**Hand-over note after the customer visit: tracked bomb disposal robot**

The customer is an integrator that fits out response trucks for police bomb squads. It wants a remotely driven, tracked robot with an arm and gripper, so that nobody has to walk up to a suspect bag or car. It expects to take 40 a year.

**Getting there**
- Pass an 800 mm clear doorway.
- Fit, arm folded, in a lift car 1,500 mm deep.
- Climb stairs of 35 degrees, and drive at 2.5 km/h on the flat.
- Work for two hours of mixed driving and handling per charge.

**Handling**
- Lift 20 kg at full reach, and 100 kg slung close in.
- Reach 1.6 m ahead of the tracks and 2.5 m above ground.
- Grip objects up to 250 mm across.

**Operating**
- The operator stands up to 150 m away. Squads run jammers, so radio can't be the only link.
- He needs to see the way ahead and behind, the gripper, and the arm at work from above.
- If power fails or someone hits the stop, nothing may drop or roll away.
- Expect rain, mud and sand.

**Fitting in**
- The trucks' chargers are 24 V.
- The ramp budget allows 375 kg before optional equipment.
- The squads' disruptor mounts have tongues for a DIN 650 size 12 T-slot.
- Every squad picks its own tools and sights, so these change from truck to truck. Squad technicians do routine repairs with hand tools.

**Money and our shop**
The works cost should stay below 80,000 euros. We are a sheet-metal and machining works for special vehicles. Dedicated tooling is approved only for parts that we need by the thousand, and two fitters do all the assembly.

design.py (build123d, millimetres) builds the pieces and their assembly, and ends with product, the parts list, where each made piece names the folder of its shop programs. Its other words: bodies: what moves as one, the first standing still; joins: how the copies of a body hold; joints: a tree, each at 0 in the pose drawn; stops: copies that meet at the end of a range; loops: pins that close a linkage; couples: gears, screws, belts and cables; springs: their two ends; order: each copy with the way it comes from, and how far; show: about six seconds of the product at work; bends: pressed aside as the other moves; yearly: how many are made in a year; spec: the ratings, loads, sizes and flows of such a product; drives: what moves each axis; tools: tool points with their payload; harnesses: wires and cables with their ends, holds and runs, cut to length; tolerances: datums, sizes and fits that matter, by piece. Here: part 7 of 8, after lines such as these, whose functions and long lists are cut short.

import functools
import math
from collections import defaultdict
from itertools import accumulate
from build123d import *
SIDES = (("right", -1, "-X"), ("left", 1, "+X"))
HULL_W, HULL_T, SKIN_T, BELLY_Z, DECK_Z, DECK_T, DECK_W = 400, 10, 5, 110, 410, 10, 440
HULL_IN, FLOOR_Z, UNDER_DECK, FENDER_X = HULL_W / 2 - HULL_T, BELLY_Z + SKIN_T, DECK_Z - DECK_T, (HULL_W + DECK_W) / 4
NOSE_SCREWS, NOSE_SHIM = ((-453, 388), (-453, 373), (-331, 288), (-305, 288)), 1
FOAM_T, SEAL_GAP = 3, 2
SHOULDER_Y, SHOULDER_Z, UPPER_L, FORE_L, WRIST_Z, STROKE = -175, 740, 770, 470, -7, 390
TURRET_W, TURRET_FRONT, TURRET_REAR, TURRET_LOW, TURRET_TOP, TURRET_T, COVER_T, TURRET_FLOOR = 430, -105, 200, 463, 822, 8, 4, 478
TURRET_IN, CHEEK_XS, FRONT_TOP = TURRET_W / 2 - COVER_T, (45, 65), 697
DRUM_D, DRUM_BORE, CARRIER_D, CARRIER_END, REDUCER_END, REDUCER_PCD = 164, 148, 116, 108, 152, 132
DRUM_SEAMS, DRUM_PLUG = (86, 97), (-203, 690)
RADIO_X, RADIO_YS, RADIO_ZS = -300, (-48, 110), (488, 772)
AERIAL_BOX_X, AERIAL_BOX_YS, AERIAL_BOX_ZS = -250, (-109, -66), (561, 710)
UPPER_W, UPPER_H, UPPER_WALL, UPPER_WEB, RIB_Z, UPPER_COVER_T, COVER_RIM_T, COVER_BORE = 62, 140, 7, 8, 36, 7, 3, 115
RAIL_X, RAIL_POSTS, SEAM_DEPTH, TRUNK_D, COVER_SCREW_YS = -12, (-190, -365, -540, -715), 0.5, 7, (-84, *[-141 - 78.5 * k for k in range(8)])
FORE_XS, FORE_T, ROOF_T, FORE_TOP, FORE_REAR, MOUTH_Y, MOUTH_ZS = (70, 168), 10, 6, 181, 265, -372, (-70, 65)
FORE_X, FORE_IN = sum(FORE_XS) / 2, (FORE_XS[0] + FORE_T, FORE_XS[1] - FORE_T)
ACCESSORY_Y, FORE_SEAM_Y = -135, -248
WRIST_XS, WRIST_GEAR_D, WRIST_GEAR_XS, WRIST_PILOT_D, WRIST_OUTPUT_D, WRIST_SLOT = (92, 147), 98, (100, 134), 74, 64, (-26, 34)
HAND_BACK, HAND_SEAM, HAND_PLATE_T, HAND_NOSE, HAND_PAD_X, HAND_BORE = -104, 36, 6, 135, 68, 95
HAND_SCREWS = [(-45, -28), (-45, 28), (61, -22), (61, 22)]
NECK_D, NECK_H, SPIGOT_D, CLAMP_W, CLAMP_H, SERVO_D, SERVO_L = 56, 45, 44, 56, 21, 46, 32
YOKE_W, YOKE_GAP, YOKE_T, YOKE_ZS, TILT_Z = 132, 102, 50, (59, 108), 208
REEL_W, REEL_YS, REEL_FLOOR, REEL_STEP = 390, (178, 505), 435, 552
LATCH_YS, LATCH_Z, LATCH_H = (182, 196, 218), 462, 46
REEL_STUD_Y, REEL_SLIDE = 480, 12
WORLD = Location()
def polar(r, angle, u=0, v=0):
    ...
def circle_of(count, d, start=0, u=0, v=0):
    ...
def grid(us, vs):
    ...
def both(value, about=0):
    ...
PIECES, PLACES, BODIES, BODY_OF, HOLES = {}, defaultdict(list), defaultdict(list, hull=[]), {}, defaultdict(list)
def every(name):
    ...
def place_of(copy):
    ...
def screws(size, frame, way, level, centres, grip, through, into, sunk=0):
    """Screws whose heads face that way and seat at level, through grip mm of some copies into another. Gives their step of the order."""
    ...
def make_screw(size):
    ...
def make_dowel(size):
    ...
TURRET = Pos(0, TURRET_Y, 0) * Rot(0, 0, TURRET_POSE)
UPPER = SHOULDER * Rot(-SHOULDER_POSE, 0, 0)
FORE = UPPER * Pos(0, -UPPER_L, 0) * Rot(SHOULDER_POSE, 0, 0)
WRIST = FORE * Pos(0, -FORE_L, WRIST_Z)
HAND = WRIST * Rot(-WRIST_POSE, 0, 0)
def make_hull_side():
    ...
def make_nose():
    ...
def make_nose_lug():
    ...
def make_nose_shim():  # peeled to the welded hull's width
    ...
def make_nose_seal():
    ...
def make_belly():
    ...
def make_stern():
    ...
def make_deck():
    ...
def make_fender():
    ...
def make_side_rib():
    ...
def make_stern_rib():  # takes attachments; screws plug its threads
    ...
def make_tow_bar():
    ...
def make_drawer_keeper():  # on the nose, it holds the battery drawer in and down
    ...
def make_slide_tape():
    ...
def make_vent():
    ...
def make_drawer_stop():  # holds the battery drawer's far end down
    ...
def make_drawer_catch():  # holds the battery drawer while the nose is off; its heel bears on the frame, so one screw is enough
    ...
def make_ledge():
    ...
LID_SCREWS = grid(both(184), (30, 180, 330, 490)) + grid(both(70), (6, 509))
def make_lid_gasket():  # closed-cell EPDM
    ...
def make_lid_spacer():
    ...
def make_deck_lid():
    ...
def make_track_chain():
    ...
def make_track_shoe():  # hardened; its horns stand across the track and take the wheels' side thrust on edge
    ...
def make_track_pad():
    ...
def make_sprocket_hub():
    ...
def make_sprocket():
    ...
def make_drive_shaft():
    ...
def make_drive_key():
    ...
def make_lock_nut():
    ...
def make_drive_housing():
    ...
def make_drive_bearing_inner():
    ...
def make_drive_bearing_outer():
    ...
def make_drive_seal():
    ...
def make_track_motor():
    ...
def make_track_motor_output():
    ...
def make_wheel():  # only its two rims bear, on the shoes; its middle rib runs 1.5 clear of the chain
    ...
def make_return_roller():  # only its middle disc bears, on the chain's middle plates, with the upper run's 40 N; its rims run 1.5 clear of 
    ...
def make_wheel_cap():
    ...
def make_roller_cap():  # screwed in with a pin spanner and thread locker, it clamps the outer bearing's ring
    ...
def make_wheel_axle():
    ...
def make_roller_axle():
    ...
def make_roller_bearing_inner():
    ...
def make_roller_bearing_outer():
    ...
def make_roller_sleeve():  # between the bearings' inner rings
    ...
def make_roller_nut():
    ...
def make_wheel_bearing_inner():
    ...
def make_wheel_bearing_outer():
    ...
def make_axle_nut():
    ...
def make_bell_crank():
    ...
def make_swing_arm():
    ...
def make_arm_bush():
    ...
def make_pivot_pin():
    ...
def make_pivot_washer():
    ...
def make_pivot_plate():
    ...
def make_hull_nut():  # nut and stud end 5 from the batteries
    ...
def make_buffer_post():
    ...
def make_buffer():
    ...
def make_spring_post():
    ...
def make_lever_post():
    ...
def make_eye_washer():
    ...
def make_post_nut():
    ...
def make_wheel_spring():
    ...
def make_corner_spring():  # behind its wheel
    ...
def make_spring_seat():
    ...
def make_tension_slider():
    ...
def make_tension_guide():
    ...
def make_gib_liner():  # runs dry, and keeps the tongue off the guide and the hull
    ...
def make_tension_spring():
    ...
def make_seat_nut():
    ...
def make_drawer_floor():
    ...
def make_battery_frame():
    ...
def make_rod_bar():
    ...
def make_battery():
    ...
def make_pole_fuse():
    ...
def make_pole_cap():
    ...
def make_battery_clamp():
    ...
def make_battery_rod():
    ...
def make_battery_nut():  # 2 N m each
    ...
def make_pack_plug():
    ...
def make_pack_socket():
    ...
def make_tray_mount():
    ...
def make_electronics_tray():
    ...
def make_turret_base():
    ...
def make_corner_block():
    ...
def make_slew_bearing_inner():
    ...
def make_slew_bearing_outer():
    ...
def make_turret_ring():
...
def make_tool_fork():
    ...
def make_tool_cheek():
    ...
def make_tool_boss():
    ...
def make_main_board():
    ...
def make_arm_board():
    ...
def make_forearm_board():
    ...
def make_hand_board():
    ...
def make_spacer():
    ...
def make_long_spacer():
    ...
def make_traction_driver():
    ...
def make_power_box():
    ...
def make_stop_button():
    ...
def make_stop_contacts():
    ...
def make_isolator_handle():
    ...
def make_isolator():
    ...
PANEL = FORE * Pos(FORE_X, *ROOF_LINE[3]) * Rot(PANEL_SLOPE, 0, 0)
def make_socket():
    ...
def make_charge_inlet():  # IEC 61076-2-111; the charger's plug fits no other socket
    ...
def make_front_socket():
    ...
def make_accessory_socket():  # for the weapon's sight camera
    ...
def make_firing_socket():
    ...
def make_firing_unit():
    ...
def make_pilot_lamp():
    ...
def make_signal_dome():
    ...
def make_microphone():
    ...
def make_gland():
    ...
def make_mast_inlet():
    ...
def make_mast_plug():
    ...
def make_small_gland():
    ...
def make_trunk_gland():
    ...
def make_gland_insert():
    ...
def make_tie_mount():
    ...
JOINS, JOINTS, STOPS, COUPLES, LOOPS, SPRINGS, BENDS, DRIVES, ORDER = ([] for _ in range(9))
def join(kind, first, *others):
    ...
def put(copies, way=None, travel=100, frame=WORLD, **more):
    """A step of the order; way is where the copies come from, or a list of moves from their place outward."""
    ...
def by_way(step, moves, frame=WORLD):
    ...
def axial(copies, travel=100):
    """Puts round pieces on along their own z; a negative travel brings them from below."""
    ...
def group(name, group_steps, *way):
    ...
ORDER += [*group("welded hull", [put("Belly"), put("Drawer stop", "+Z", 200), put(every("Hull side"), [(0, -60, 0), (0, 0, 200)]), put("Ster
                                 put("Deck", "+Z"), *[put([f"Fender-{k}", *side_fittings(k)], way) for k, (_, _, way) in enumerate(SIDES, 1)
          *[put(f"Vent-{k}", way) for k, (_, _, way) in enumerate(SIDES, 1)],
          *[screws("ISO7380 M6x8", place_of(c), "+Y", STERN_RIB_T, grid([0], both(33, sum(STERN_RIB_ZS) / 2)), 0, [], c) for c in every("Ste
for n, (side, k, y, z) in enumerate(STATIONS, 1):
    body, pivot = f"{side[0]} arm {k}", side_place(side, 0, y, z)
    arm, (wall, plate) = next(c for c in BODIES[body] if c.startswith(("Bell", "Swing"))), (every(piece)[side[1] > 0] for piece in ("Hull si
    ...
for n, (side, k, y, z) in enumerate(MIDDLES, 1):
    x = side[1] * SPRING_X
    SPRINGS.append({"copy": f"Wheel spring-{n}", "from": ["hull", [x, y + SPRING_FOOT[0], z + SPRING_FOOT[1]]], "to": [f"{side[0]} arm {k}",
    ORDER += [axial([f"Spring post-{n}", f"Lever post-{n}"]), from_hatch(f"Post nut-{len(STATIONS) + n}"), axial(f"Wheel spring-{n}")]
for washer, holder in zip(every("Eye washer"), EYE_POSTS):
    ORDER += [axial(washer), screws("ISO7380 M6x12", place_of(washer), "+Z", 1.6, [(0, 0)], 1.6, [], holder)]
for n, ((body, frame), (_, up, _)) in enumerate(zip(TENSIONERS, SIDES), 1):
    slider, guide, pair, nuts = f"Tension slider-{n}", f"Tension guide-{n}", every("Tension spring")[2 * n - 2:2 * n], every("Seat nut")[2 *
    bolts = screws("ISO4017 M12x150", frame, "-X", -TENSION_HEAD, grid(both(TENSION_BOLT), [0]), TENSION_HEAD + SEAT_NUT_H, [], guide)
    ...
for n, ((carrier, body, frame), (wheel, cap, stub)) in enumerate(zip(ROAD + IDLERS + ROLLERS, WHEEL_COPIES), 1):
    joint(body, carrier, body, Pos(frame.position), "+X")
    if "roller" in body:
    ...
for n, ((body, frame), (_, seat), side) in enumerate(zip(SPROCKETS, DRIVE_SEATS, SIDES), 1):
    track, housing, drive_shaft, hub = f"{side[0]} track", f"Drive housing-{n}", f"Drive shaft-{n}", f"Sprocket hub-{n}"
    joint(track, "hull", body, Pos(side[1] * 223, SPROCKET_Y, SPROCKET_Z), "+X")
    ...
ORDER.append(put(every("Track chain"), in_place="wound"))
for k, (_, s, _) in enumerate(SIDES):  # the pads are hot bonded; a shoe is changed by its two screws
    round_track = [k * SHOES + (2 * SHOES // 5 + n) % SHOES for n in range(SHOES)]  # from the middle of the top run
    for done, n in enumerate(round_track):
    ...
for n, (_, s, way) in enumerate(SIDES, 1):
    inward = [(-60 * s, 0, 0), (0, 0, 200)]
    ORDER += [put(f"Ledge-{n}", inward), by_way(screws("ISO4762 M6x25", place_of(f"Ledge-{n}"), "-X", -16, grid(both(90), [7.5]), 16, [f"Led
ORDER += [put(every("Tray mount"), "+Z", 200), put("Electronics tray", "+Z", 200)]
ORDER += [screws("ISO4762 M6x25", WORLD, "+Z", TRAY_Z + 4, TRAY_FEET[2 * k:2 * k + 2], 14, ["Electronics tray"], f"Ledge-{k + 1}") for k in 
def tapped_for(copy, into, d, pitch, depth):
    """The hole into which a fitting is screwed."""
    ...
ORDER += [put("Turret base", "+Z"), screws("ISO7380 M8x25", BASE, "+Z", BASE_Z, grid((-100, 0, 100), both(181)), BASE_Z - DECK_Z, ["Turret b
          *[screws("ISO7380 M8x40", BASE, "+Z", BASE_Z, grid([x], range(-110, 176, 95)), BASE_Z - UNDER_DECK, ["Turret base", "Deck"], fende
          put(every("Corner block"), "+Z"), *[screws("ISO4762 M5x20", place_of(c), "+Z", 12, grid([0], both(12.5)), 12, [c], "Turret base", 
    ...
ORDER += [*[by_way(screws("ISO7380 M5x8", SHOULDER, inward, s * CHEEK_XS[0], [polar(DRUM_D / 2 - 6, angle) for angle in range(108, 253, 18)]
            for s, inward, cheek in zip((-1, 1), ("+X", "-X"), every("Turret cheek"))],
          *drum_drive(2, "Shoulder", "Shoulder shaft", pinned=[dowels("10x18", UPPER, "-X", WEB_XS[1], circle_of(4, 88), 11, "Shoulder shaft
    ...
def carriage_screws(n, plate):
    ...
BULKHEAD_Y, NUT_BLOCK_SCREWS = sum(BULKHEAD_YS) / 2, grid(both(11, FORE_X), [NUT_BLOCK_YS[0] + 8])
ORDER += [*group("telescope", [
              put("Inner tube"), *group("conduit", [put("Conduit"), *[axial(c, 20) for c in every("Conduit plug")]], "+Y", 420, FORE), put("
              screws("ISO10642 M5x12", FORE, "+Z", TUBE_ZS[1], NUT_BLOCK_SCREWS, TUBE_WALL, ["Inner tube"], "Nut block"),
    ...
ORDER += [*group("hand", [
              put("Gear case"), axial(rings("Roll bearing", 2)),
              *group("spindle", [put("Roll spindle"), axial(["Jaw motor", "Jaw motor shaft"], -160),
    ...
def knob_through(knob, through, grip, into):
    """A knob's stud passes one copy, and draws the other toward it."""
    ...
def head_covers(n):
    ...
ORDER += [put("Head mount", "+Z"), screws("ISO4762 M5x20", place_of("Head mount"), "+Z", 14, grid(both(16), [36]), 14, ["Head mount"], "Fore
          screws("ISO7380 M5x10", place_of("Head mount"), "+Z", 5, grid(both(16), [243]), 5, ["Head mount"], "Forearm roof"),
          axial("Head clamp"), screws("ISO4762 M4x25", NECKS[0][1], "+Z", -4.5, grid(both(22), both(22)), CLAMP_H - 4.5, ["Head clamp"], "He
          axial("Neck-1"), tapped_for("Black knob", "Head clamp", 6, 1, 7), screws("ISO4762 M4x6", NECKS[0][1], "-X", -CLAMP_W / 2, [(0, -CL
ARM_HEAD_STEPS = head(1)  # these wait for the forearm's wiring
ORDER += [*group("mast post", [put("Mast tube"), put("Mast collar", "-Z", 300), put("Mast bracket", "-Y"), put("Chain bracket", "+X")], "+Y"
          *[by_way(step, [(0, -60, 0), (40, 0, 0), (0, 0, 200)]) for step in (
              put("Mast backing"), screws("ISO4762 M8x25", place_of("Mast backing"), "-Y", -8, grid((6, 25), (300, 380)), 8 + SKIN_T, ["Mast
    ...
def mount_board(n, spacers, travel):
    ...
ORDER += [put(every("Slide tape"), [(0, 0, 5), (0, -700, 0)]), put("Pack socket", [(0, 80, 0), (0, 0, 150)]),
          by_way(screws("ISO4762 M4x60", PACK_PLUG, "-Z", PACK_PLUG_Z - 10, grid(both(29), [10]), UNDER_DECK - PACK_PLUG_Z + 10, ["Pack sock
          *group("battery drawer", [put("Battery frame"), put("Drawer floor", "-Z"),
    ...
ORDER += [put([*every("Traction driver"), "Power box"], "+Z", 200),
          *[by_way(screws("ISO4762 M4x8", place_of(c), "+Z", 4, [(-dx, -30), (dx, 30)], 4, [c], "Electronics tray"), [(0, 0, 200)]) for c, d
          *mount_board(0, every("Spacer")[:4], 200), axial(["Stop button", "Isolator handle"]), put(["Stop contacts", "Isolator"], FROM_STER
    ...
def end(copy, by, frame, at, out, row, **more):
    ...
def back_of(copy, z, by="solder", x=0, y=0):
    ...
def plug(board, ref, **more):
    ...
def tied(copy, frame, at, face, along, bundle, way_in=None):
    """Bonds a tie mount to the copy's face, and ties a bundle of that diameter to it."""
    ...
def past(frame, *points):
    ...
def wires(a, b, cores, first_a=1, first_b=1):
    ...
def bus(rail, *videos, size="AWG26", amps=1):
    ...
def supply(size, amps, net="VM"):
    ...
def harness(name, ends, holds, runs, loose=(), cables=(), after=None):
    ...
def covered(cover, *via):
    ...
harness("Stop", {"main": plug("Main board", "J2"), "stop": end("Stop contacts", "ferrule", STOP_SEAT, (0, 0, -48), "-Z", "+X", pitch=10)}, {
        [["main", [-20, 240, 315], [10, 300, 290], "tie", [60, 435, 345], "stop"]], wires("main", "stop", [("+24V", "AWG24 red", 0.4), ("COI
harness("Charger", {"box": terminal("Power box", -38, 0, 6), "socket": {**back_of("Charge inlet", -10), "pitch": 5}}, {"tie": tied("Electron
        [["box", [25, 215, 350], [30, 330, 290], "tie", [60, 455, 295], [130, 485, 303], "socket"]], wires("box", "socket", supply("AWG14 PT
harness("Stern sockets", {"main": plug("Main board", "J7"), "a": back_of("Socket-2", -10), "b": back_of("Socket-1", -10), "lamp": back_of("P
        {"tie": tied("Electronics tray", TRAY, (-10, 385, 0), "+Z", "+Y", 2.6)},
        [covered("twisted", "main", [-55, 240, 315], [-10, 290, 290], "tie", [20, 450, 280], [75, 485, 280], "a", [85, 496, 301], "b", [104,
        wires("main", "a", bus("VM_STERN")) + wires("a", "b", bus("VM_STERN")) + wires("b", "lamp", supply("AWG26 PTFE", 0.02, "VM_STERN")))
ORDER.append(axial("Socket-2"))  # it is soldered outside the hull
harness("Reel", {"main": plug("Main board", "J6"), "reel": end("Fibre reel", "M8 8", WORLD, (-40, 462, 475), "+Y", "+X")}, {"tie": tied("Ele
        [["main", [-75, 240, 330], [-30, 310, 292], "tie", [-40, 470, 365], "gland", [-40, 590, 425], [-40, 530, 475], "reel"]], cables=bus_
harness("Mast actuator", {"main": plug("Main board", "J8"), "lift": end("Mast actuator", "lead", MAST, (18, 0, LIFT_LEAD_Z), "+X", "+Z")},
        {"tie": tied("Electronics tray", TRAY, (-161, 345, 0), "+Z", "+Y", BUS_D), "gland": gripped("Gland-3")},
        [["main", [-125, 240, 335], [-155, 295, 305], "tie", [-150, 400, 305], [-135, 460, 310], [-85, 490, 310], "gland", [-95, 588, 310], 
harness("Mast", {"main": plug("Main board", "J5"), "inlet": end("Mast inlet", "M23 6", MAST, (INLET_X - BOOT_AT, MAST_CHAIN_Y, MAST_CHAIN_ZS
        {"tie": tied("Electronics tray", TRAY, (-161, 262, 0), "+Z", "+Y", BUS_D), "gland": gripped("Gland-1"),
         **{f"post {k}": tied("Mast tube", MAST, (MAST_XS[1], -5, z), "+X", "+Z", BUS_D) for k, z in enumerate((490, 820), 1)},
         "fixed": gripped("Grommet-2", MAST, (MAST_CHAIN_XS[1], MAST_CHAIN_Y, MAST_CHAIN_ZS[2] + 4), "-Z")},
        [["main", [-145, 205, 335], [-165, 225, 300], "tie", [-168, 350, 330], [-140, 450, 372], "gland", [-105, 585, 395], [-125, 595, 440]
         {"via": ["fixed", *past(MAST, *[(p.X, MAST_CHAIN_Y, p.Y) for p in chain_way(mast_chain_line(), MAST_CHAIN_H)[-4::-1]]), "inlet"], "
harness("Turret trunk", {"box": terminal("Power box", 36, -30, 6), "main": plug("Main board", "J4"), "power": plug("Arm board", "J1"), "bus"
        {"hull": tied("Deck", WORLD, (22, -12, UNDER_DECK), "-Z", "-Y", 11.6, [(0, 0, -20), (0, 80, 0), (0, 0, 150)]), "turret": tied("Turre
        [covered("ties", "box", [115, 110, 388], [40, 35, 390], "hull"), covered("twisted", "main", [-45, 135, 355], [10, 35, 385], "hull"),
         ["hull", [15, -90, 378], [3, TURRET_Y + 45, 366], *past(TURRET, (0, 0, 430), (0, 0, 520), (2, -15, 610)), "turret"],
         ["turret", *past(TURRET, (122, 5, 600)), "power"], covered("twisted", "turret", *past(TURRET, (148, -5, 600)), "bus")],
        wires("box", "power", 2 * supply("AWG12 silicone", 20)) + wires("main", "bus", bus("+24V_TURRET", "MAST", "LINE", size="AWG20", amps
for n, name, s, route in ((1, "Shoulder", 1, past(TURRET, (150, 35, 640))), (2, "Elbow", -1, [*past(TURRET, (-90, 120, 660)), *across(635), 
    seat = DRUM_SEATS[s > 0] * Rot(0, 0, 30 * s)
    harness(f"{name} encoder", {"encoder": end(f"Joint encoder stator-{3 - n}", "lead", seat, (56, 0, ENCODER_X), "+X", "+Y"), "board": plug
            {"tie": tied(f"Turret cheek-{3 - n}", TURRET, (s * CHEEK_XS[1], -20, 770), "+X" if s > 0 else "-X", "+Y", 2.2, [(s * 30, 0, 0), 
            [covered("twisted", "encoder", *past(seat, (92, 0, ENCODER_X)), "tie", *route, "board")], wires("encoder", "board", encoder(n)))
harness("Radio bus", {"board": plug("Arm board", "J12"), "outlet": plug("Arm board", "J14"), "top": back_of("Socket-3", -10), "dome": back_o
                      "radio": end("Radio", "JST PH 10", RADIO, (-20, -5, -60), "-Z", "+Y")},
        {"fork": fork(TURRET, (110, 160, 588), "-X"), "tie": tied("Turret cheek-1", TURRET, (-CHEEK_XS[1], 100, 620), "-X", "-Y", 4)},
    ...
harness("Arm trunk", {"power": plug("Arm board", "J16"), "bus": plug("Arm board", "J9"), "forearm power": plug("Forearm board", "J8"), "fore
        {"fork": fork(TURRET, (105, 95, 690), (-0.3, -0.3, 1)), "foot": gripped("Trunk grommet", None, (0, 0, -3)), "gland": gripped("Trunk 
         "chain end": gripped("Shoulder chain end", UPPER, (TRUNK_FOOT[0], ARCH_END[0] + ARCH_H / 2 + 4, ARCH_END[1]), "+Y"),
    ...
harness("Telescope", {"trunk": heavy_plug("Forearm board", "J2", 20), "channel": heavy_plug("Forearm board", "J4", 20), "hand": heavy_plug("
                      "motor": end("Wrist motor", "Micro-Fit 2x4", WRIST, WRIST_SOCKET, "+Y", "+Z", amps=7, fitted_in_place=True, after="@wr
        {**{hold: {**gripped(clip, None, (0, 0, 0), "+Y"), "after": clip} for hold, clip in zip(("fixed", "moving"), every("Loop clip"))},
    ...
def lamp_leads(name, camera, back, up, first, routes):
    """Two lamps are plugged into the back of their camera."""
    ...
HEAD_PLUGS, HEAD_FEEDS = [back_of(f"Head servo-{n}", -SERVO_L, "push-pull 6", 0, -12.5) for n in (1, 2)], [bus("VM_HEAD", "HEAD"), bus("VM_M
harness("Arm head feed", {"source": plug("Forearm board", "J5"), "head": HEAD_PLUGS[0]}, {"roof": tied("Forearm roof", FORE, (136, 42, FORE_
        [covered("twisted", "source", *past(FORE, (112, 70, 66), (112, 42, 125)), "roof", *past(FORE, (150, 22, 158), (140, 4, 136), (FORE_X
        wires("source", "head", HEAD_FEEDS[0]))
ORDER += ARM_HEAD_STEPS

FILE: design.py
for n, feed in enumerate(HEAD_FEEDS, 1):
    (name, _, neck), yoke, barrel = HEADS[n - 1], YOKES[n - 1][1], BARRELS[n - 1][1]
    climb = past(yoke, (0, 0, 20), (0, 0, 60), (20, 0, 84), (52, 0, 87), (61, 0, 110), (62, 0, TILT_Z - 20), (54, 0, TILT_Z), (30, 0, TILT_Z))
    tie = tied(f"Yoke-{n}", yoke, (YOKE_GAP / 2 + 5, 0, 145), "+X", "+Z", 2.6)
    harness(f"{name.title()} head", {"pan": back_of(f"Head servo-{n}", -SERVO_L, "lead", 0, 13), "tilt": back_of(f"Head servo-{n + 2}", -SERVO_L, "solder", 0, 13)},
            {"yoke": {**tie, "after": tie["tie"]}},
            [covered("twisted", "pan", *past(neck, (0, 5, -3)), *climb[:5], "yoke", *climb[5:], "tilt")], wires("pan", "tilt", feed), after=f"Trunnion-{n}")
    harness(f"{name.title()} camera", {"tilt": back_of(f"Head servo-{n + 2}", -SERVO_L, "solder", 0, -13), "camera": back_of(f"Zoom camera-{n}", -42, "lead")}, {},
            [["tilt", *past(barrel, (2, -15, -8)), "camera"]], wires("tilt", "camera", feed))
    lamp_leads(f"{name.title()} head", f"Zoom camera-{n}", 42, 14, 5 + 2 * n, [past(barrel, (s * 12, -20, 32), (s * 19, -20, 50)) for s in (-1, 1)])
FIRING_UNIT = place_of("Firing unit")
harness("Forearm panel", {"board": plug("Forearm board", "J6"), "socket": back_of("Accessory socket", -10), "lamp": back_of("Pilot lamp", -10, "lead")},
        {"tie": tied("Forearm side", FORE, (FORE_IN[0], -5, 80), "+X", "-Y", 2.6)},
        [covered("twisted", "board", *past(FORE, (112, 95, 72), (106, 45, 78)), "tie", "socket", *past(PANEL, (0, 72, -30)), "lamp")],
        wires("board", "socket", bus("VM_SIGHT", "SIGHT")) + wires("socket", "lamp", supply("AWG26 PTFE", 0.02, "VM_SIGHT")))
harness("Firing supply", {"board": plug("Forearm board", "J7"), "unit": end("Firing unit", "JST PH 4", FIRING_UNIT, (16, -18, 11), "-Y", "+X")}, {},
        [covered("twisted", "board", *past(FORE, (110, 45, 100)), "unit")], wires("board", "unit", bus("VM_FIRING")))
for n, x in enumerate(both(15), 1):
    harness(f"Firing line {n}", {"unit": end("Firing unit", "JST VH 2", FIRING_UNIT, (-18, -x / 2, 18), "+Z", "+X", keyed="by its colour"), "socket": back_of(f"Firing socket-{n}", -10, "lead")}, {},
            [covered("twisted", "unit", *past(PANEL, (x, 80, -32)), "socket")], wires("unit", "socket", [(f"FIRE{n}_{side}", "AWG20 PTFE orange", 0.01) for side in "AB"]))


# The covers go on when the wiring is in; those without a foam seal are set on liquid gasket.
SIDE_SCREWS = [*grid((-100, 10, 110), [TURRET_TOP - TURRET_T / 2]), *grid([TURRET_REAR - TURRET_T / 2], (560, 690)), *grid((-92, 50, 188), [(TURRET_LOW + TURRET_FLOOR) / 2]),
               *[polar((DRUM_D + DRUM_BORE) / 4, angle, SHOULDER_Y, SHOULDER_Z) for angle in (95, 180, 255)]]
RADIO_ENDS = (("Radio floor", RADIO_ZS[0] + 5), ("Radio roof", RADIO_ZS[1] - 5))
for copy in every("Radio post"):
    join("weld", copy, "Radio floor", "Radio roof")
join("weld", "Reel base", *every("Reel lug"))
for rail, latch in zip(every("Reel rail"), every("Reel latch")):
    join("weld", rail, latch)
join("weld", "Reel hood", *every("Reel side"))
join("weld", "Tool shelf", *every("Tool cheek"))
for k, fork in enumerate(every("Tool fork")):
    join("weld", fork, *every("Tool cheek")[2 * k:2 * k + 2])
ORDER += [put("Upper arm cover", [(-4, 0, 0), (0, -200, 0)], frame=UPPER),
          screws("ISO10642 M4x16", UPPER, "-X", -UPPER_W / 2 - UPPER_COVER_T, grid(COVER_SCREW_YS, both(RIB_Z)), UPPER_COVER_T, ["Upper arm cover"], "Upper arm"),
          screws("ISO7380 M4x6", UPPER, "-X", -UPPER_W / 2 - UPPER_COVER_T, grid([-UPPER_L], both(44)), 0, [], "Upper arm cover"),
          *head_covers(1), *head_covers(2),
          *group("hand lid", [put("Hand lid"), *mount_board(3, every("Spacer")[8:], 30)], "+Y", 60, HAND), screws("ISO10642 M4x12", HAND, "+Y", 5 - HAND_BACK, HAND_SCREWS, 5, ["Hand lid"], "Hand housing"),
          put("Wrist cover", "+X", 40, FORE), screws("ISO7380 M4x10", WRIST, "+X", WRIST_XS[1] + 3, grid(both(43), (-43, 46)), 3, ["Wrist cover"], "Wrist block"),
          axial(every("Carriage shim")),  # the carriages alone locate the forearm's cover; its other screws have clearance, and hold by friction
          *group("forearm cover", [put("Forearm cover"), put("Accessory rail", "+X", 40, FORE), *[tapped_for(c, "Accessory rail", 10, 1, 10) for c in every("Index plunger")],
                                   screws("ISO10642 M5x20", FORE, "-X", FORE_IN[1], grid([ACCESSORY_Y + y for y in (-66, 0, 66)], [MOUTH_ZS[1] - 6.5]), FORE_T, ["Forearm cover"], "Accessory rail")], "+X", 40, FORE),
          *carriage_screws(1, "Forearm cover"), screws("ISO7380 M5x20", FORE, "+X", FORE_XS[1], grid([BULKHEAD_Y], (-2, 122)), FORE_T, ["Forearm cover"], "Bulkhead"),
          screws("ISO7380 M3x16", FORE, "+X", FORE_XS[1], grid((-355, -260, -60, 150), [MOUTH_ZS[0] + ROOF_T / 2]), FORE_T, ["Forearm cover"], "Forearm keel"),
          screws("ISO7380 M3x16", FORE, "+X", FORE_XS[1], grid((-355, -260), [MOUTH_ZS[1] - ROOF_T / 2]) + grid((0, 230), [FORE_TOP - ROOF_T / 2]), FORE_T, ["Forearm cover"], "Forearm roof"),
          *group("radio", [put("Right turret side"), put("Radio", "-X", 50, TURRET),
                           *group("radio frame", [put("Radio floor"), put(every("Radio post"), "+Z"), put("Radio roof", "+Z")], "-X", 100, TURRET),
                           *[screws("ISO10642 M5x16", TURRET, "+X", -TURRET_IN, grid((-20, 85), [z]), COVER_T, ["Right turret side"], end) for end, z in RADIO_ENDS],
                           screws("ISO10642 M5x16", TURRET, "+X", -TURRET_IN, grid([45], both(45, 645)), COVER_T, ["Right turret side"], "Radio"),
                           tapped_for("Rod aerial", "Radio roof", 12, 1, 10)], "-X", 100, TURRET), put("Left turret side", "+X", 50, TURRET),
          *[screws("ISO7380 M4x16", TURRET, way, s * TURRET_W / 2, SIDE_SCREWS[a:b], COVER_T, [f"{name.title()} turret side"], into)
            for name, s, way in SIDES for a, b, into in ((0, 5, "Turret hood"), (5, 8, "Turret floor"), (8, 11, f"{name.title()} drum"))],
          put("Aerial box", "-X", 120, TURRET), screws("ISO7380 M4x10", TURRET, "-Y", AERIAL_BOX_YS[0], grid((-195, -150), [575]), 4, ["Aerial box"], "Turret front"), tapped_for("Whip aerial", "Aerial box", 12, 1, 8),
          *group("radio cover", [put("Radio cover"), axial("Loudspeaker"), axial("Microphone"),
                                 screws("ISO7380 M3x8", SPEAKER, "-Z", -2, circle_of(2, 86, 45), 2, ["Radio cover"], "Loudspeaker")], "-X", 120, TURRET),
          *[screws("ISO7380 M4x10", TURRET, "-X", RADIO_X, grid((-36, 12) if z > 700 else (-36, 98), [z]), 2, ["Radio cover"], end) for end, z in RADIO_ENDS],
          *[screws("ISO7380 M4x10", TURRET, "-X", RADIO_X, [(y, sum(RADIO_ZS) / 2)], 2, ["Radio cover"], c) for y, c in zip(RADIO_POST_YS, every("Radio post"))],
          *[screws("ISO7380 M6x8", TURRET, way, s * TURRET_W / 2, [DRUM_PLUG], 0, [], f"{name.title()} turret side") for name, s, way in SIDES],  # the drums' drain plugs

          *group("nose", [put("Nose"), put("Tow bar", "-Y"), put(every("Nose lug") + every("Drawer keeper"), "+Y"), put("Nose seal", "+Y", 300),
                          axial(every("Nose shim")[:4], 30), axial(every("Nose shim")[4:], 30)], "-Y", 300),
          *[screws("ISO4762 M8x20", WORLD, way, s * HULL_W / 2, NOSE_SCREWS, HULL_T + NOSE_SHIM, [f"Hull side-{k}"], f"Nose lug-{k}") for k, (_, s, way) in enumerate(SIDES, 1)],
          *[put(every(piece), [(0, 0, 20), (450, 0, 0)]) for piece in ("Lid gasket", "Lid spacer", "Deck lid")],
          screws("ISO7380 M5x12", WORLD, "+Z", DECK_Z + SEAL_GAP + 4, LID_SCREWS, SEAL_GAP + 4, ["Deck lid"], "Deck"), put("Vent-3", "+Z"),
          *[step for k, x in enumerate(both(FENDER_X), 1) for step in (
              *group(f"reel rail {k}", [put(f"Reel rail-{k}"), put(f"Reel latch-{k}", "+Z"), tapped_for(f"Reel stud-{k}", f"Reel rail-{k}", 6, 1, 12)], "+Z"),
              screws("ISO4762 M6x35", WORLD, "+Z", DECK_Z + 13.5, grid([x], (270, 400)), DECK_T + 13.5, [f"Reel rail-{k}", "Deck"], f"Fender-{k}", 6.5))],
          *group("reel", [put("Reel base"), put(every("Reel lug"), "+Z"), put("Fibre reel", "+Z"), screws("ISO4762 M5x12", place_of("Fibre reel"), "+Z", 6, grid(both(110), (-70, 130)), 6, ["Fibre reel"], "Reel base"),
                          *group("reel cover", [put("Reel hood"), put(every("Reel side"), "-Z", 250)], "+Z", 250),
                          *[screws("ISO10642 M4x12", WORLD, "-Z", REEL_FLOOR - 5, grid([x], (225, 470)), 5, ["Reel base"], c) for x, c in zip(both(REEL_W / 2 - 4), every("Reel side"))]], [(0, REEL_SLIDE, 0), (0, 0, 100)]),
          *[knob_through(f"Red knob-{k + 2}", f"Reel latch-{k}", LATCH_YS[1] - LATCH_YS[0], f"Reel lug-{k}") for k in (1, 2)],
          *group("tool magazine", [put("Tool shelf"), put(every("Tool cheek"), "+Z"), put(every("Tool fork"), "+Z"), axial(every("Tool boss"), -20),
                                   *[screws("ISO10642 M5x16", place_of(c), "+Z", 6, [(0, 0)], 6, [f"Tool fork-{k // 4 + 1}"], c) for k, c in enumerate(every("Tool boss"))]], "+Z"),
          *[by_way(screws("ISO7380 M4x16", WORLD, "+Z", REEL_STEP + 6, grid([x], (440, 485)), 8, ["Tool shelf", "Reel hood"], c), [(0, 0, 20), (-x / 3, 0, 0), (0, 0, 200)]) for x, c in zip(both(REEL_W / 2 - 4), every("Reel side"))]]

if __name__ == "__main__":
    assembly = Compound(children=[
        *[place * make_hull_side() for place in PLACES["Hull side"]],  # Hull side
        *[place * make_nose() for place in PLACES["Nose"]],  # Nose
        *[place * make_nose_lug() for place in PLACES["Nose lug"]],  # Nose lug
        *[place * make_nose_shim() for place in PLACES["Nose shim"]],  # Nose shim
        *[place * make_nose_seal() for place in PLACES["Nose seal"]],  # Nose seal
        *[place * make_belly() for place in PLACES["Belly"]],  # Belly
        *[place * make_stern() for place in PLACES["Stern"]],  # Stern
        *[place * make_deck() for place in PLACES["Deck"]],  # Deck
        *[place * make_fender() for place in PLACES["Fender"]],  # Fender
        *[place * make_side_rib() for place in PLACES["Side rib"]],  # Side rib
        *[place * make_stern_rib() for place in PLACES["Stern rib"]],  # Stern rib
        *[place * make_tow_bar() for place in PLACES["Tow bar"]],  # Tow bar
        *[place * make_drawer_keeper() for place in PLACES["Drawer keeper"]],  # Drawer keeper
        *[place * make_slide_tape() for place in PLACES["Slide tape"]],  # Slide tape
        *[place * make_vent() for place in PLACES["Vent"]],  # Vent
        *[place * make_drawer_stop() for place in PLACES["Drawer stop"]],  # Drawer stop
        *[place * make_drawer_catch() for place in PLACES["Drawer catch"]],  # Drawer catch
        *[place * make_ledge() for place in PLACES["Ledge"]],  # Ledge
        *[place * make_lid_gasket() for place in PLACES["Lid gasket"]],  # Lid gasket
        *[place * make_lid_spacer() for place in PLACES["Lid spacer"]],  # Lid spacer
        *[place * make_deck_lid() for place in PLACES["Deck lid"]],  # Deck lid
        *[place * make_track_chain() for place in PLACES["Track chain"]],  # Track chain
        *[place * make_track_shoe() for place in PLACES["Track shoe"]],  # Track shoe
        *[place * make_track_pad() for place in PLACES["Track pad"]],  # Track pad
        *[place * make_sprocket_hub() for place in PLACES["Sprocket hub"]],  # Sprocket hub
        *[place * make_sprocket() for place in PLACES["Sprocket"]],  # Sprocket
        *[place * make_drive_shaft() for place in PLACES["Drive shaft"]],  # Drive shaft
        *[place * make_drive_key() for place in PLACES["Drive key"]],  # Drive key
        *[place * make_lock_nut() for place in PLACES["Lock nut"]],  # Lock nut
        *[place * make_drive_housing() for place in PLACES["Drive housing"]],  # Drive housing
        *[place * make_drive_bearing_inner() for place in PLACES["Drive bearing inner"]],  # Drive bearing inner
        *[place * make_drive_bearing_outer() for place in PLACES["Drive bearing outer"]],  # Drive bearing outer
        *[place * make_drive_seal() for place in PLACES["Drive seal"]],  # Drive seal
        *[place * make_track_motor() for place in PLACES["Track motor"]],  # Track motor
        *[place * make_track_motor_output() for place in PLACES["Track motor output"]],  # Track motor output
        *[place * make_wheel() for place in PLACES["Wheel"]],  # Wheel
        *[place * make_return_roller() for place in PLACES["Return roller"]],  # Return roller
        *[place * make_wheel_cap() for place in PLACES["Wheel cap"]],  # Wheel cap
        *[place * make_roller_cap() for place in PLACES["Roller cap"]],  # Roller cap
        *[place * make_wheel_axle() for place in PLACES["Wheel axle"]],  # Wheel axle
        *[place * make_roller_axle() for place in PLACES["Roller axle"]],  # Roller axle
        *[place * make_roller_bearing_inner() for place in PLACES["Roller bearing inner"]],  # Roller bearing inner
        *[place * make_roller_bearing_outer() for place in PLACES["Roller bearing outer"]],  # Roller bearing outer
        *[place * make_roller_sleeve() for place in PLACES["Roller sleeve"]],  # Roller sleeve
        *[place * make_roller_nut() for place in PLACES["Roller nut"]],  # Roller nut
        *[place * make_wheel_bearing_inner() for place in PLACES["Wheel bearing inner"]],  # Wheel bearing inner
        *[place * make_wheel_bearing_outer() for place in PLACES["Wheel bearing outer"]],  # Wheel bearing outer
        *[place * make_axle_nut() for place in PLACES["Axle nut"]],  # Axle nut
        *[place * make_bell_crank() for place in PLACES["Bell crank"]],  # Bell crank
        *[place * make_swing_arm() for place in PLACES["Swing arm"]],  # Swing arm
        *[place * make_arm_bush() for place in PLACES["Arm bush"]],  # Arm bush
        *[place * make_pivot_pin() for place in PLACES["Pivot pin"]],  # Pivot pin
        *[place * make_pivot_washer() for place in PLACES["Pivot washer"]],  # Pivot washer
        *[place * make_pivot_plate() for place in PLACES["Pivot plate"]],  # Pivot plate
        *[place * make_hull_nut() for place in PLACES["Hull nut"]],  # Hull nut
        *[place * make_buffer_post() for place in PLACES["Buffer post"]],  # Buffer post
        *[place * make_buffer() for place in PLACES["Buffer"]],  # Buffer
        *[place * make_spring_post() for place in PLACES["Spring post"]],  # Spring post
        *[place * make_lever_post() for place in PLACES["Lever post"]],  # Lever post
        *[place * make_eye_washer() for place in PLACES["Eye washer"]],  # Eye washer
        *[place * make_post_nut() for place in PLACES["Post nut"]],  # Post nut
        *[place * make_wheel_spring() for place in PLACES["Wheel spring"]],  # Wheel spring
        *[place * make_corner_spring() for place in PLACES["Corner spring"]],  # Corner spring
        *[place * make_spring_seat() for place in PLACES["Spring seat"]],  # Spring seat
        *[place * make_tension_slider() for place in PLACES["Tension slider"]],  # Tension slider
        *[place * make_tension_guide() for place in PLACES["Tension guide"]],  # Tension guide
        *[place * make_gib_liner() for place in PLACES["Gib liner"]],  # Gib liner
        *[place * make_tension_spring() for place in PLACES["Tension spring"]],  # Tension spring
        *[place * make_seat_nut() for place in PLACES["Seat nut"]],  # Seat nut
        *[place * make_drawer_floor() for place in PLACES["Drawer floor"]],  # Drawer floor
        *[place * make_battery_frame() for place in PLACES["Battery frame"]],  # Battery frame
        *[place * make_rod_bar() for place in PLACES["Rod bar"]],  # Rod bar
        *[place * make_battery() for place in PLACES["Battery"]],  # Battery
        *[place * make_pole_fuse() for place in PLACES["Pole fuse"]],  # Pole fuse
        *[place * make_pole_cap() for place in PLACES["Pole cap"]],  # Pole cap
        *[place * make_battery_clamp() for place in PLACES["Battery clamp"]],  # Battery clamp
        *[place * make_battery_rod() for place in PLACES["Battery rod"]],  # Battery rod
        *[place * make_battery_nut() for place in PLACES["Battery nut"]],  # Battery nut
        *[place * make_pack_plug() for place in PLACES["Pack plug"]],  # Pack plug
        *[place * make_pack_socket() for place in PLACES["Pack socket"]],  # Pack socket
        *[place * make_tray_mount() for place in PLACES["Tray mount"]],  # Tray mount
        *[place * make_electronics_tray() for place in PLACES["Electronics tray"]],  # Electronics tray
        *[place * make_turret_base() for place in PLACES["Turret base"]],  # Turret base
        *[place * make_corner_block() for place in PLACES["Corner block"]],  # Corner block
        *[place * make_slew_bearing_inner() for place in PLACES["Slew bearing inner"]],  # Slew bearing inner
        *[place * make_slew_bearing_outer() for place in PLACES["Slew bearing outer"]],  # Slew bearing outer
        *[place * make_turret_ring() for place in PLACES["Turret ring"]],  # Turret ring
        *[place * make_slew_gear() for place in PLACES["Slew gear"]],  # Slew gear
        *[place * make_slew_pinion() for place in PLACES["Slew pinion"]],  # Slew pinion
        *[place * make_slew_motor() for place in PLACES["Slew motor"]],  # Slew motor
        *[place * make_slew_motor_shaft() for place in PLACES["Slew motor shaft"]],  # Slew motor shaft
        *[place * make_slew_stool() for place in PLACES["Slew stool"]],  # Slew stool
        *[place * make_slew_foot() for place in PLACES["Slew foot"]],  # Slew foot
        *[place * make_pinion_bush() for place in PLACES["Pinion bush"]],  # Pinion bush
        *[place * make_slew_encoder_ring() for place in PLACES["Slew encoder ring"]],  # Slew encoder ring
        *[place * make_slew_encoder_reader() for place in PLACES["Slew encoder reader"]],  # Slew encoder reader
        *[place * make_turret_floor() for place in PLACES["Turret floor"]],  # Turret floor
        *[place * make_turret_front() for place in PLACES["Turret front"]],  # Turret front
        *[place * make_turret_cheek() for place in PLACES["Turret cheek"]],  # Turret cheek
        *[place * make_right_drum() for place in PLACES["Right drum"]],  # Right drum
        *[place * make_left_drum() for place in PLACES["Left drum"]],  # Left drum
        *[place * make_bearing_carrier() for place in PLACES["Bearing carrier"]],  # Bearing carrier
        *[place * make_shoulder_bearing_inner() for place in PLACES["Shoulder bearing inner"]],  # Shoulder bearing inner
        *[place * make_shoulder_bearing_outer() for place in PLACES["Shoulder bearing outer"]],  # Shoulder bearing outer
        *[place * make_shoulder_nut() for place in PLACES["Shoulder nut"]],  # Shoulder nut
        *[place * make_shoulder_seal() for place in PLACES["Shoulder seal"]],  # Shoulder seal
        *[place * make_joint_encoder_rotor() for place in PLACES["Joint encoder rotor"]],  # Joint encoder rotor
        *[place * make_joint_encoder_stator() for place in PLACES["Joint encoder stator"]],  # Joint encoder stator
        *[place * make_elbow_gearbox() for place in PLACES["Elbow gearbox"]],  # Elbow gearbox
        *[place * make_elbow_output() for place in PLACES["Elbow output"]],  # Elbow output
        *[place * make_shoulder_gearbox() for place in PLACES["Shoulder gearbox"]],  # Shoulder gearbox
        *[place * make_shoulder_output() for place in PLACES["Shoulder output"]],  # Shoulder output
        *[place * make_shoulder_shaft() for place in PLACES["Shoulder shaft"]],  # Shoulder shaft
        *[place * make_elbow_input_shaft() for place in PLACES["Elbow input shaft"]],  # Elbow input shaft
        *[place * make_pilot_bush() for place in PLACES["Pilot bush"]],  # Pilot bush
        *[place * make_turret_hood() for place in PLACES["Turret hood"]],  # Turret hood
        *[place * make_turret_trough() for place in PLACES["Turret trough"]],  # Turret trough
        *[place * make_trough_seal() for place in PLACES["Trough seal"]],  # Trough seal
        *[place * make_right_turret_side() for place in PLACES["Right turret side"]],  # Right turret side
        *[place * make_left_turret_side() for place in PLACES["Left turret side"]],  # Left turret side
        *[place * make_camera_recess() for place in PLACES["Camera recess"]],  # Camera recess
        *[place * make_radio_floor() for place in PLACES["Radio floor"]],  # Radio floor
        *[place * make_radio_roof() for place in PLACES["Radio roof"]],  # Radio roof
        *[place * make_radio_post() for place in PLACES["Radio post"]],  # Radio post
        *[place * make_radio_cover() for place in PLACES["Radio cover"]],  # Radio cover
        *[place * make_loudspeaker() for place in PLACES["Loudspeaker"]],  # Loudspeaker
        *[place * make_radio() for place in PLACES["Radio"]],  # Radio
        *[place * make_aerial_box() for place in PLACES["Aerial box"]],  # Aerial box
        *[place * make_rod_aerial() for place in PLACES["Rod aerial"]],  # Rod aerial
        *[place * make_whip_aerial() for place in PLACES["Whip aerial"]],  # Whip aerial
        *[place * make_drive_camera_block() for place in PLACES["Drive camera block"]],  # Drive camera block
        *[place * make_camera_block() for place in PLACES["Camera block"]],  # Camera block
        *[place * make_camera_back() for place in PLACES["Camera back"]],  # Camera back
        *[place * make_camera_bow() for place in PLACES["Camera bow"]],  # Camera bow
        *[place * make_rear_camera_stand() for place in PLACES["Rear camera stand"]],  # Rear camera stand
        *[place * make_upper_arm() for place in PLACES["Upper arm"]],  # Upper arm
        *[place * make_upper_arm_cover() for place in PLACES["Upper arm cover"]],  # Upper arm cover
        *[place * make_upper_arm_end_cover() for place in PLACES["Upper arm end cover"]],  # Upper arm end cover
        *[place * make_dust_disc() for place in PLACES["Dust disc"]],  # Dust disc
        *[place * make_rail_post() for place in PLACES["Rail post"]],  # Rail post
        *[place * make_guard_rail() for place in PLACES["Guard rail"]],  # Guard rail
        *[place * make_shoulder_pad() for place in PLACES["Shoulder pad"]],  # Shoulder pad
        *[place * make_elbow_hub() for place in PLACES["Elbow hub"]],  # Elbow hub
        *[place * make_elbow_shaft() for place in PLACES["Elbow shaft"]],  # Elbow shaft
        *[place * make_elbow_bush() for place in PLACES["Elbow bush"]],  # Elbow bush
        *[place * make_forearm_bush() for place in PLACES["Forearm bush"]],  # Forearm bush
        *[place * make_sprocket_spacer() for place in PLACES["Sprocket spacer"]],  # Sprocket spacer
        *[place * make_elbow_nut() for place in PLACES["Elbow nut"]],  # Elbow nut
        *[place * make_elbow_bearing_inner() for place in PLACES["Elbow bearing inner"]],  # Elbow bearing inner
        *[place * make_elbow_bearing_outer() for place in PLACES["Elbow bearing outer"]],  # Elbow bearing outer
        *[place * make_elbow_seal() for place in PLACES["Elbow seal"]],  # Elbow seal
        *[place * make_elbow_sprocket() for place in PLACES["Elbow sprocket"]],  # Elbow sprocket
        *[place * make_elbow_chain() for place in PLACES["Elbow chain"]],  # Elbow chain
        *[place * make_arm_cable_anchor() for place in PLACES["Arm cable anchor"]],  # Arm cable anchor
        *[place * make_shoulder_cable_chain() for place in PLACES["Shoulder cable chain"]],  # Shoulder cable chain
        *[place * make_shoulder_chain_foot() for place in PLACES["Shoulder chain foot"]],  # Shoulder chain foot
        *[place * make_shoulder_chain_end() for place in PLACES["Shoulder chain end"]],  # Shoulder chain end
        *[place * make_trunk_grommet() for place in PLACES["Trunk grommet"]],  # Trunk grommet
        *[place * make_chain_bollard() for place in PLACES["Chain bollard"]],  # Chain bollard
        *[place * make_hood_bar() for place in PLACES["Hood bar"]],  # Hood bar
        *[place * make_forearm_side() for place in PLACES["Forearm side"]],  # Forearm side
        *[place * make_forearm_cover() for place in PLACES["Forearm cover"]],  # Forearm cover
        *[place * make_forearm_roof() for place in PLACES["Forearm roof"]],  # Forearm roof
        *[place * make_forearm_keel() for place in PLACES["Forearm keel"]],  # Forearm keel
        *[place * make_wiper() for place in PLACES["Wiper"]],  # Wiper
        *[place * make_wiper_frame() for place in PLACES["Wiper frame"]],  # Wiper frame
        *[place * make_inner_tube() for place in PLACES["Inner tube"]],  # Inner tube
        *[place * make_guide_rail() for place in PLACES["Guide rail"]],  # Guide rail
        *[place * make_carriage() for place in PLACES["Carriage"]],  # Carriage
        *[place * make_carriage_shim() for place in PLACES["Carriage shim"]],  # Carriage shim
        *[place * make_stop_dog() for place in PLACES["Stop dog"]],  # Stop dog
        *[place * make_end_stop() for place in PLACES["End stop"]],  # End stop
        *[place * make_nut_block() for place in PLACES["Nut block"]],  # Nut block
        *[place * make_ball_nut() for place in PLACES["Ball nut"]],  # Ball nut
        *[place * make_ball_screw() for place in PLACES["Ball screw"]],  # Ball screw
        *[place * make_pulley_key() for place in PLACES["Pulley key"]],  # Pulley key
        *[place * make_screw_nut() for place in PLACES["Screw nut"]],  # Screw nut
        *[place * make_screw_bearing_inner() for place in PLACES["Screw bearing inner"]],  # Screw bearing inner
        *[place * make_screw_bearing_outer() for place in PLACES["Screw bearing outer"]],  # Screw bearing outer
        *[place * make_bearing_keeper() for place in PLACES["Bearing keeper"]],  # Bearing keeper
        *[place * make_bulkhead() for place in PLACES["Bulkhead"]],  # Bulkhead
        *[place * make_telescope_motor() for place in PLACES["Telescope motor"]],  # Telescope motor
        *[place * make_telescope_motor_shaft() for place in PLACES["Telescope motor shaft"]],  # Telescope motor shaft
        *[place * make_pulley() for place in PLACES["Pulley"]],  # Pulley
        *[place * make_toothed_belt() for place in PLACES["Toothed belt"]],  # Toothed belt
        *[place * make_loop_post() for place in PLACES["Loop post"]],  # Loop post
        *[place * make_loop_clip() for place in PLACES["Loop clip"]],  # Loop clip
        *[place * make_conduit() for place in PLACES["Conduit"]],  # Conduit
        *[place * make_conduit_plug() for place in PLACES["Conduit plug"]],  # Conduit plug
        *[place * make_accessory_rail() for place in PLACES["Accessory rail"]],  # Accessory rail
        *[place * make_index_plunger() for place in PLACES["Index plunger"]],  # Index plunger
        *[place * make_wrist_block() for place in PLACES["Wrist block"]],  # Wrist block
        *[place * make_wrist_cover() for place in PLACES["Wrist cover"]],  # Wrist cover
        *[place * make_wrist_motor() for place in PLACES["Wrist motor"]],  # Wrist motor
        *[place * make_wrist_output() for place in PLACES["Wrist output"]],  # Wrist output
        *[place * make_wrist_hub() for place in PLACES["Wrist hub"]],  # Wrist hub
        *[place * make_wrist_bush() for place in PLACES["Wrist bush"]],  # Wrist bush
        *[place * make_hand_housing() for place in PLACES["Hand housing"]],  # Hand housing
        *[place * make_hand_lid() for place in PLACES["Hand lid"]],  # Hand lid
        *[place * make_motor_plate() for place in PLACES["Motor plate"]],  # Motor plate
        *[place * make_gear_case() for place in PLACES["Gear case"]],  # Gear case
        *[place * make_roll_bearing_inner() for place in PLACES["Roll bearing inner"]],  # Roll bearing inner
        *[place * make_roll_bearing_outer() for place in PLACES["Roll bearing outer"]],  # Roll bearing outer
        *[place * make_roll_spindle() for place in PLACES["Roll spindle"]],  # Roll spindle
        *[place * make_wire_seal() for place in PLACES["Wire seal"]],  # Wire seal
        *[place * make_roll_key() for place in PLACES["Roll key"]],  # Roll key
        *[place * make_spindle_circlip() for place in PLACES["Spindle circlip"]],  # Spindle circlip
        *[place * make_roll_gear() for place in PLACES["Roll gear"]],  # Roll gear
        *[place * make_roll_pinion() for place in PLACES["Roll pinion"]],  # Roll pinion
        *[place * make_roll_motor() for place in PLACES["Roll motor"]],  # Roll motor
        *[place * make_roll_motor_shaft() for place in PLACES["Roll motor shaft"]],  # Roll motor shaft
        *[place * make_jaw_motor() for place in PLACES["Jaw motor"]],  # Jaw motor
        *[place * make_jaw_motor_shaft() for place in PLACES["Jaw motor shaft"]],  # Jaw motor shaft
        *[place * make_slip_ring() for place in PLACES["Slip ring"]],  # Slip ring
        *[place * make_slip_ring_rotor() for place in PLACES["Slip ring rotor"]],  # Slip ring rotor
        *[place * make_slip_ring_coupling() for place in PLACES["Slip ring coupling"]],  # Slip ring coupling
        *[place * make_slip_ring_driver() for place in PLACES["Slip ring driver"]],  # Slip ring driver
        *[place * make_slip_ring_stool() for place in PLACES["Slip ring stool"]],  # Slip ring stool
        *[place * make_palm() for place in PLACES["Palm"]],  # Palm
        *[place * make_palm_lid() for place in PLACES["Palm lid"]],  # Palm lid
        *[place * make_jaw_worm() for place in PLACES["Jaw worm"]],  # Jaw worm
        *[place * make_worm_bush() for place in PLACES["Worm bush"]],  # Worm bush
        *[place * make_nose_bush() for place in PLACES["Nose bush"]],  # Nose bush
        *[place * make_left_worm_sector() for place in PLACES["Left worm sector"]],  # Left worm sector
        *[place * make_right_worm_sector() for place in PLACES["Right worm sector"]],  # Right worm sector
        *[place * make_sector_pad() for place in PLACES["Sector pad"]],  # Sector pad
        *[place * make_sector_wiper() for place in PLACES["Sector wiper"]],  # Sector wiper
        *[place * make_worm_cover() for place in PLACES["Worm cover"]],  # Worm cover
        *[place * make_inner_link() for place in PLACES["Inner link"]],  # Inner link
        *[place * make_sector_pin() for place in PLACES["Sector pin"]],  # Sector pin
        *[place * make_outer_link() for place in PLACES["Outer link"]],  # Outer link
        *[place * make_jaw_pad() for place in PLACES["Jaw pad"]],  # Jaw pad
        *[place * make_jaw() for place in PLACES["Jaw"]],  # Jaw
        *[place * make_palm_pin() for place in PLACES["Palm pin"]],  # Palm pin
        *[place * make_jaw_pin() for place in PLACES["Jaw pin"]],  # Jaw pin
        *[place * make_head_clamp() for place in PLACES["Head clamp"]],  # Head clamp
        *[place * make_mast_clamp() for place in PLACES["Mast clamp"]],  # Mast clamp
        *[place * make_clamp_cap() for place in PLACES["Clamp cap"]],  # Clamp cap
        *[place * make_black_knob() for place in PLACES["Black knob"]],  # Black knob
        *[place * make_red_knob() for place in PLACES["Red knob"]],  # Red knob
        *[place * make_neck() for place in PLACES["Neck"]],  # Neck
        *[place * make_head_servo() for place in PLACES["Head servo"]],  # Head servo
        *[place * make_head_servo_output() for place in PLACES["Head servo output"]],  # Head servo output
        *[place * make_yoke_foot() for place in PLACES["Yoke foot"]],  # Yoke foot
        *[place * make_yoke() for place in PLACES["Yoke"]],  # Yoke
        *[place * make_yoke_cover() for place in PLACES["Yoke cover"]],  # Yoke cover
        *[place * make_trunnion() for place in PLACES["Trunnion"]],  # Trunnion
        *[place * make_barrel() for place in PLACES["Barrel"]],  # Barrel
        *[place * make_barrel_cap() for place in PLACES["Barrel cap"]],  # Barrel cap
        *[place * make_servo_sleeve() for place in PLACES["Servo sleeve"]],  # Servo sleeve
        *[place * make_trunnion_sleeve() for place in PLACES["Trunnion sleeve"]],  # Trunnion sleeve
        *[place * make_trunnion_bush() for place in PLACES["Trunnion bush"]],  # Trunnion bush
        *[place * make_lamp_saddle() for place in PLACES["Lamp saddle"]],  # Lamp saddle
        *[place * make_lamp_tube() for place in PLACES["Lamp tube"]],  # Lamp tube
        *[place * make_zoom_camera() for place in PLACES["Zoom camera"]],  # Zoom camera
        *[place * make_zoom_window() for place in PLACES["Zoom window"]],  # Zoom window
        *[place * make_camera() for place in PLACES["Camera"]],  # Camera
        *[place * make_camera_lens() for place in PLACES["Camera lens"]],  # Camera lens
        *[place * make_lamp() for place in PLACES["Lamp"]],  # Lamp
        *[place * make_lamp_glass() for place in PLACES["Lamp glass"]],  # Lamp glass
        *[place * make_set_screw() for place in PLACES["Set screw"]],  # Set screw
        *[place * make_long_set_screw() for place in PLACES["Long set screw"]],  # Long set screw
        *[place * make_head_mount() for place in PLACES["Head mount"]],  # Head mount
        *[place * make_mast_tube() for place in PLACES["Mast tube"]],  # Mast tube
        *[place * make_mast_inner_tube() for place in PLACES["Mast inner tube"]],  # Mast inner tube
        *[place * make_mast_guide() for place in PLACES["Mast guide"]],  # Mast guide
        *[place * make_mast_slider() for place in PLACES["Mast slider"]],  # Mast slider
        *[place * make_mast_top() for place in PLACES["Mast top"]],  # Mast top
        *[place * make_mast_bracket() for place in PLACES["Mast bracket"]],  # Mast bracket
        *[place * make_mast_backing() for place in PLACES["Mast backing"]],  # Mast backing
        *[place * make_mast_collar() for place in PLACES["Mast collar"]],  # Mast collar
        *[place * make_chain_bracket() for place in PLACES["Chain bracket"]],  # Chain bracket
        *[place * make_chain_lifter() for place in PLACES["Chain lifter"]],  # Chain lifter
        *[place * make_grommet() for place in PLACES["Grommet"]],  # Grommet
        *[place * make_mast_cable_chain() for place in PLACES["Mast cable chain"]],  # Mast cable chain
        *[place * make_mast_chain_end() for place in PLACES["Mast chain end"]],  # Mast chain end
        *[place * make_mast_actuator() for place in PLACES["Mast actuator"]],  # Mast actuator
        *[place * make_mast_actuator_rod() for place in PLACES["Mast actuator rod"]],  # Mast actuator rod
        *[place * make_foot_pin() for place in PLACES["Foot pin"]],  # Foot pin
        *[place * make_rod_pin() for place in PLACES["Rod pin"]],  # Rod pin
        *[place * make_reel_rail() for place in PLACES["Reel rail"]],  # Reel rail
        *[place * make_reel_base() for place in PLACES["Reel base"]],  # Reel base
        *[place * make_reel_hood() for place in PLACES["Reel hood"]],  # Reel hood
        *[place * make_reel_side() for place in PLACES["Reel side"]],  # Reel side
        *[place * make_fibre_reel() for place in PLACES["Fibre reel"]],  # Fibre reel
        *[place * make_reel_latch() for place in PLACES["Reel latch"]],  # Reel latch
        *[place * make_reel_lug() for place in PLACES["Reel lug"]],  # Reel lug
        *[place * make_reel_stud() for place in PLACES["Reel stud"]],  # Reel stud
        *[place * make_tool_shelf() for place in PLACES["Tool shelf"]],  # Tool shelf
        *[place * make_tool_fork() for place in PLACES["Tool fork"]],  # Tool fork
        *[place * make_tool_cheek() for place in PLACES["Tool cheek"]],  # Tool cheek
        *[place * make_tool_boss() for place in PLACES["Tool boss"]],  # Tool boss
        *[place * make_main_board() for place in PLACES["Main board"]],  # Main board
        *[place * make_arm_board() for place in PLACES["Arm board"]],  # Arm board
        *[place * make_forearm_board() for place in PLACES["Forearm board"]],  # Forearm board
        *[place * make_hand_board() for place in PLACES["Hand board"]],  # Hand board
        *[place * make_spacer() for place in PLACES["Spacer"]],  # Spacer
        *[place * make_long_spacer() for place in PLACES["Long spacer"]],  # Long spacer
        *[place * make_traction_driver() for place in PLACES["Traction driver"]],  # Traction driver
        *[place * make_power_box() for place in PLACES["Power box"]],  # Power box
        *[place * make_stop_button() for place in PLACES["Stop button"]],  # Stop button
        *[place * make_stop_contacts() for place in PLACES["Stop contacts"]],  # Stop contacts
        *[place * make_isolator_handle() for place in PLACES["Isolator handle"]],  # Isolator handle
        *[place * make_isolator() for place in PLACES["Isolator"]],  # Isolator
        *[place * make_socket() for place in PLACES["Socket"]],  # Socket
        *[place * make_charge_inlet() for place in PLACES["Charge inlet"]],  # Charge inlet
        *[place * make_front_socket() for place in PLACES["Front socket"]],  # Front socket
        *[place * make_accessory_socket() for place in PLACES["Accessory socket"]],  # Accessory socket
        *[place * make_firing_socket() for place in PLACES["Firing socket"]],  # Firing socket
        *[place * make_firing_unit() for place in PLACES["Firing unit"]],  # Firing unit
        *[place * make_pilot_lamp() for place in PLACES["Pilot lamp"]],  # Pilot lamp
        *[place * make_signal_dome() for place in PLACES["Signal dome"]],  # Signal dome
        *[place * make_microphone() for place in PLACES["Microphone"]],  # Microphone
        *[place * make_gland() for place in PLACES["Gland"]],  # Gland
        *[place * make_mast_inlet() for place in PLACES["Mast inlet"]],  # Mast inlet
        *[place * make_mast_plug() for place in PLACES["Mast plug"]],  # Mast plug
        *[place * make_small_gland() for place in PLACES["Small gland"]],  # Small gland
        *[place * make_trunk_gland() for place in PLACES["Trunk gland"]],  # Trunk gland
        *[place * make_gland_insert() for place in PLACES["Gland insert"]],  # Gland insert
        *[place * make_tie_mount() for place in PLACES["Tie mount"]],  # Tie mount
        *[place * make_screw("ISO7380 M6x8") for place in PLACES["Button screw M6x8"]],  # Button screw M6x8
        *[place * make_dowel("ISO2338 10x30") for place in PLACES["Dowel 10x30"]],  # Dowel 10x30
        *[place * make_dowel("ISO2338 10x12") for place in PLACES["Dowel 10x12"]],  # Dowel 10x12
        *[place * make_dowel("ISO2338 10x16") for place in PLACES["Dowel 10x16"]],  # Dowel 10x16
        *[place * make_screw("ISO7380 M10x16") for place in PLACES["Button screw M10x16"]],  # Button screw M10x16
        *[place * make_screw("ISO7380 M8x20") for place in PLACES["Button screw M8x20"]],  # Button screw M8x20
        *[place * make_screw("ISO7380 M6x12") for place in PLACES["Button screw M6x12"]],  # Button screw M6x12
        *[place * make_screw("ISO4017 M12x150") for place in PLACES["Hexagon screw M12x150"]],  # Hexagon screw M12x150
        *[place * make_screw("ISO4762 M2.5x12") for place in PLACES["Cap screw M2.5x12"]],  # Cap screw M2.5x12
        *[place * make_screw("ISO4762 M8x20") for place in PLACES["Cap screw M8x20"]],  # Cap screw M8x20
        *[place * make_screw("ISO4762 M8x30") for place in PLACES["Cap screw M8x30"]],  # Cap screw M8x30
        *[place * make_screw("ISO4762 M8x35") for place in PLACES["Cap screw M8x35"]],  # Cap screw M8x35
        *[place * make_screw("ISO4762 M6x20") for place in PLACES["Cap screw M6x20"]],  # Cap screw M6x20
        *[place * make_screw("ISO4762 M6x25") for place in PLACES["Cap screw M6x25"]],  # Cap screw M6x25
        *[place * make_screw("ISO7380 M8x25") for place in PLACES["Button screw M8x25"]],  # Button screw M8x25
        *[place * make_screw("ISO7380 M8x40") for place in PLACES["Button screw M8x40"]],  # Button screw M8x40
        *[place * make_screw("ISO4762 M5x20") for place in PLACES["Cap screw M5x20"]],  # Cap screw M5x20
        *[place * make_dowel("ISO2338 8x30") for place in PLACES["Dowel 8x30"]],  # Dowel 8x30
        *[place * make_screw("ISO4762 M10x80") for place in PLACES["Cap screw M10x80"]],  # Cap screw M10x80
        *[place * make_screw("ISO4762 M10x40") for place in PLACES["Cap screw M10x40"]],  # Cap screw M10x40
        *[place * make_screw("ISO4762 M6x16") for place in PLACES["Cap screw M6x16"]],  # Cap screw M6x16
        *[place * make_screw("ISO4762 M3x20") for place in PLACES["Cap screw M3x20"]],  # Cap screw M3x20
        *[place * make_screw("ISO4762 M8x50") for place in PLACES["Cap screw M8x50"]],  # Cap screw M8x50
        *[place * make_screw("ISO7380 M5x8") for place in PLACES["Button screw M5x8"]],  # Button screw M5x8
        *[place * make_dowel("ISO2338 10x18") for place in PLACES["Dowel 10x18"]],  # Dowel 10x18

        *[place * make_dowel("ISO2338 10x24") for place in PLACES["Dowel 10x24"]],  # Dowel 10x24
        *[place * make_screw("ISO4762 M8x100") for place in PLACES["Cap screw M8x100"]],  # Cap screw M8x100
        *[place * make_screw("ISO10642 M8x25") for place in PLACES["Countersunk screw M8x25"]],  # Countersunk screw M8x25
        *[place * make_screw("ISO7380 M4x10") for place in PLACES["Button screw M4x10"]],  # Button screw M4x10
        *[place * make_screw("ISO10642 M4x12") for place in PLACES["Countersunk screw M4x12"]],  # Countersunk screw M4x12
        *[place * make_screw("ISO10642 M3x10") for place in PLACES["Countersunk screw M3x10"]],  # Countersunk screw M3x10
        *[place * make_screw("ISO10642 M8x20") for place in PLACES["Countersunk screw M8x20"]],  # Countersunk screw M8x20
        *[place * make_screw("ISO10642 M5x12") for place in PLACES["Countersunk screw M5x12"]],  # Countersunk screw M5x12
        *[place * make_screw("ISO10642 M6x25") for place in PLACES["Countersunk screw M6x25"]],  # Countersunk screw M6x25
        *[place * make_screw("ISO4762 M3x10") for place in PLACES["Cap screw M3x10"]],  # Cap screw M3x10
        *[place * make_screw("ISO4762 M3x12") for place in PLACES["Cap screw M3x12"]],  # Cap screw M3x12
        *[place * make_screw("ISO7380 M4x8") for place in PLACES["Button screw M4x8"]],  # Button screw M4x8
        *[place * make_screw("ISO7380 M5x12") for place in PLACES["Button screw M5x12"]],  # Button screw M5x12
        *[place * make_screw("ISO10642 M4x16") for place in PLACES["Countersunk screw M4x16"]],  # Countersunk screw M4x16
        *[place * make_screw("ISO10642 M3x12") for place in PLACES["Countersunk screw M3x12"]],  # Countersunk screw M3x12
        *[place * make_screw("ISO4762 M6x60") for place in PLACES["Cap screw M6x60"]],  # Cap screw M6x60
        *[place * make_screw("ISO10642 M4x20") for place in PLACES["Countersunk screw M4x20"]],  # Countersunk screw M4x20
        *[place * make_screw("ISO7380 M3x16") for place in PLACES["Button screw M3x16"]],  # Button screw M3x16
        *[place * make_screw("ISO4762 M5x30") for place in PLACES["Cap screw M5x30"]],  # Cap screw M5x30
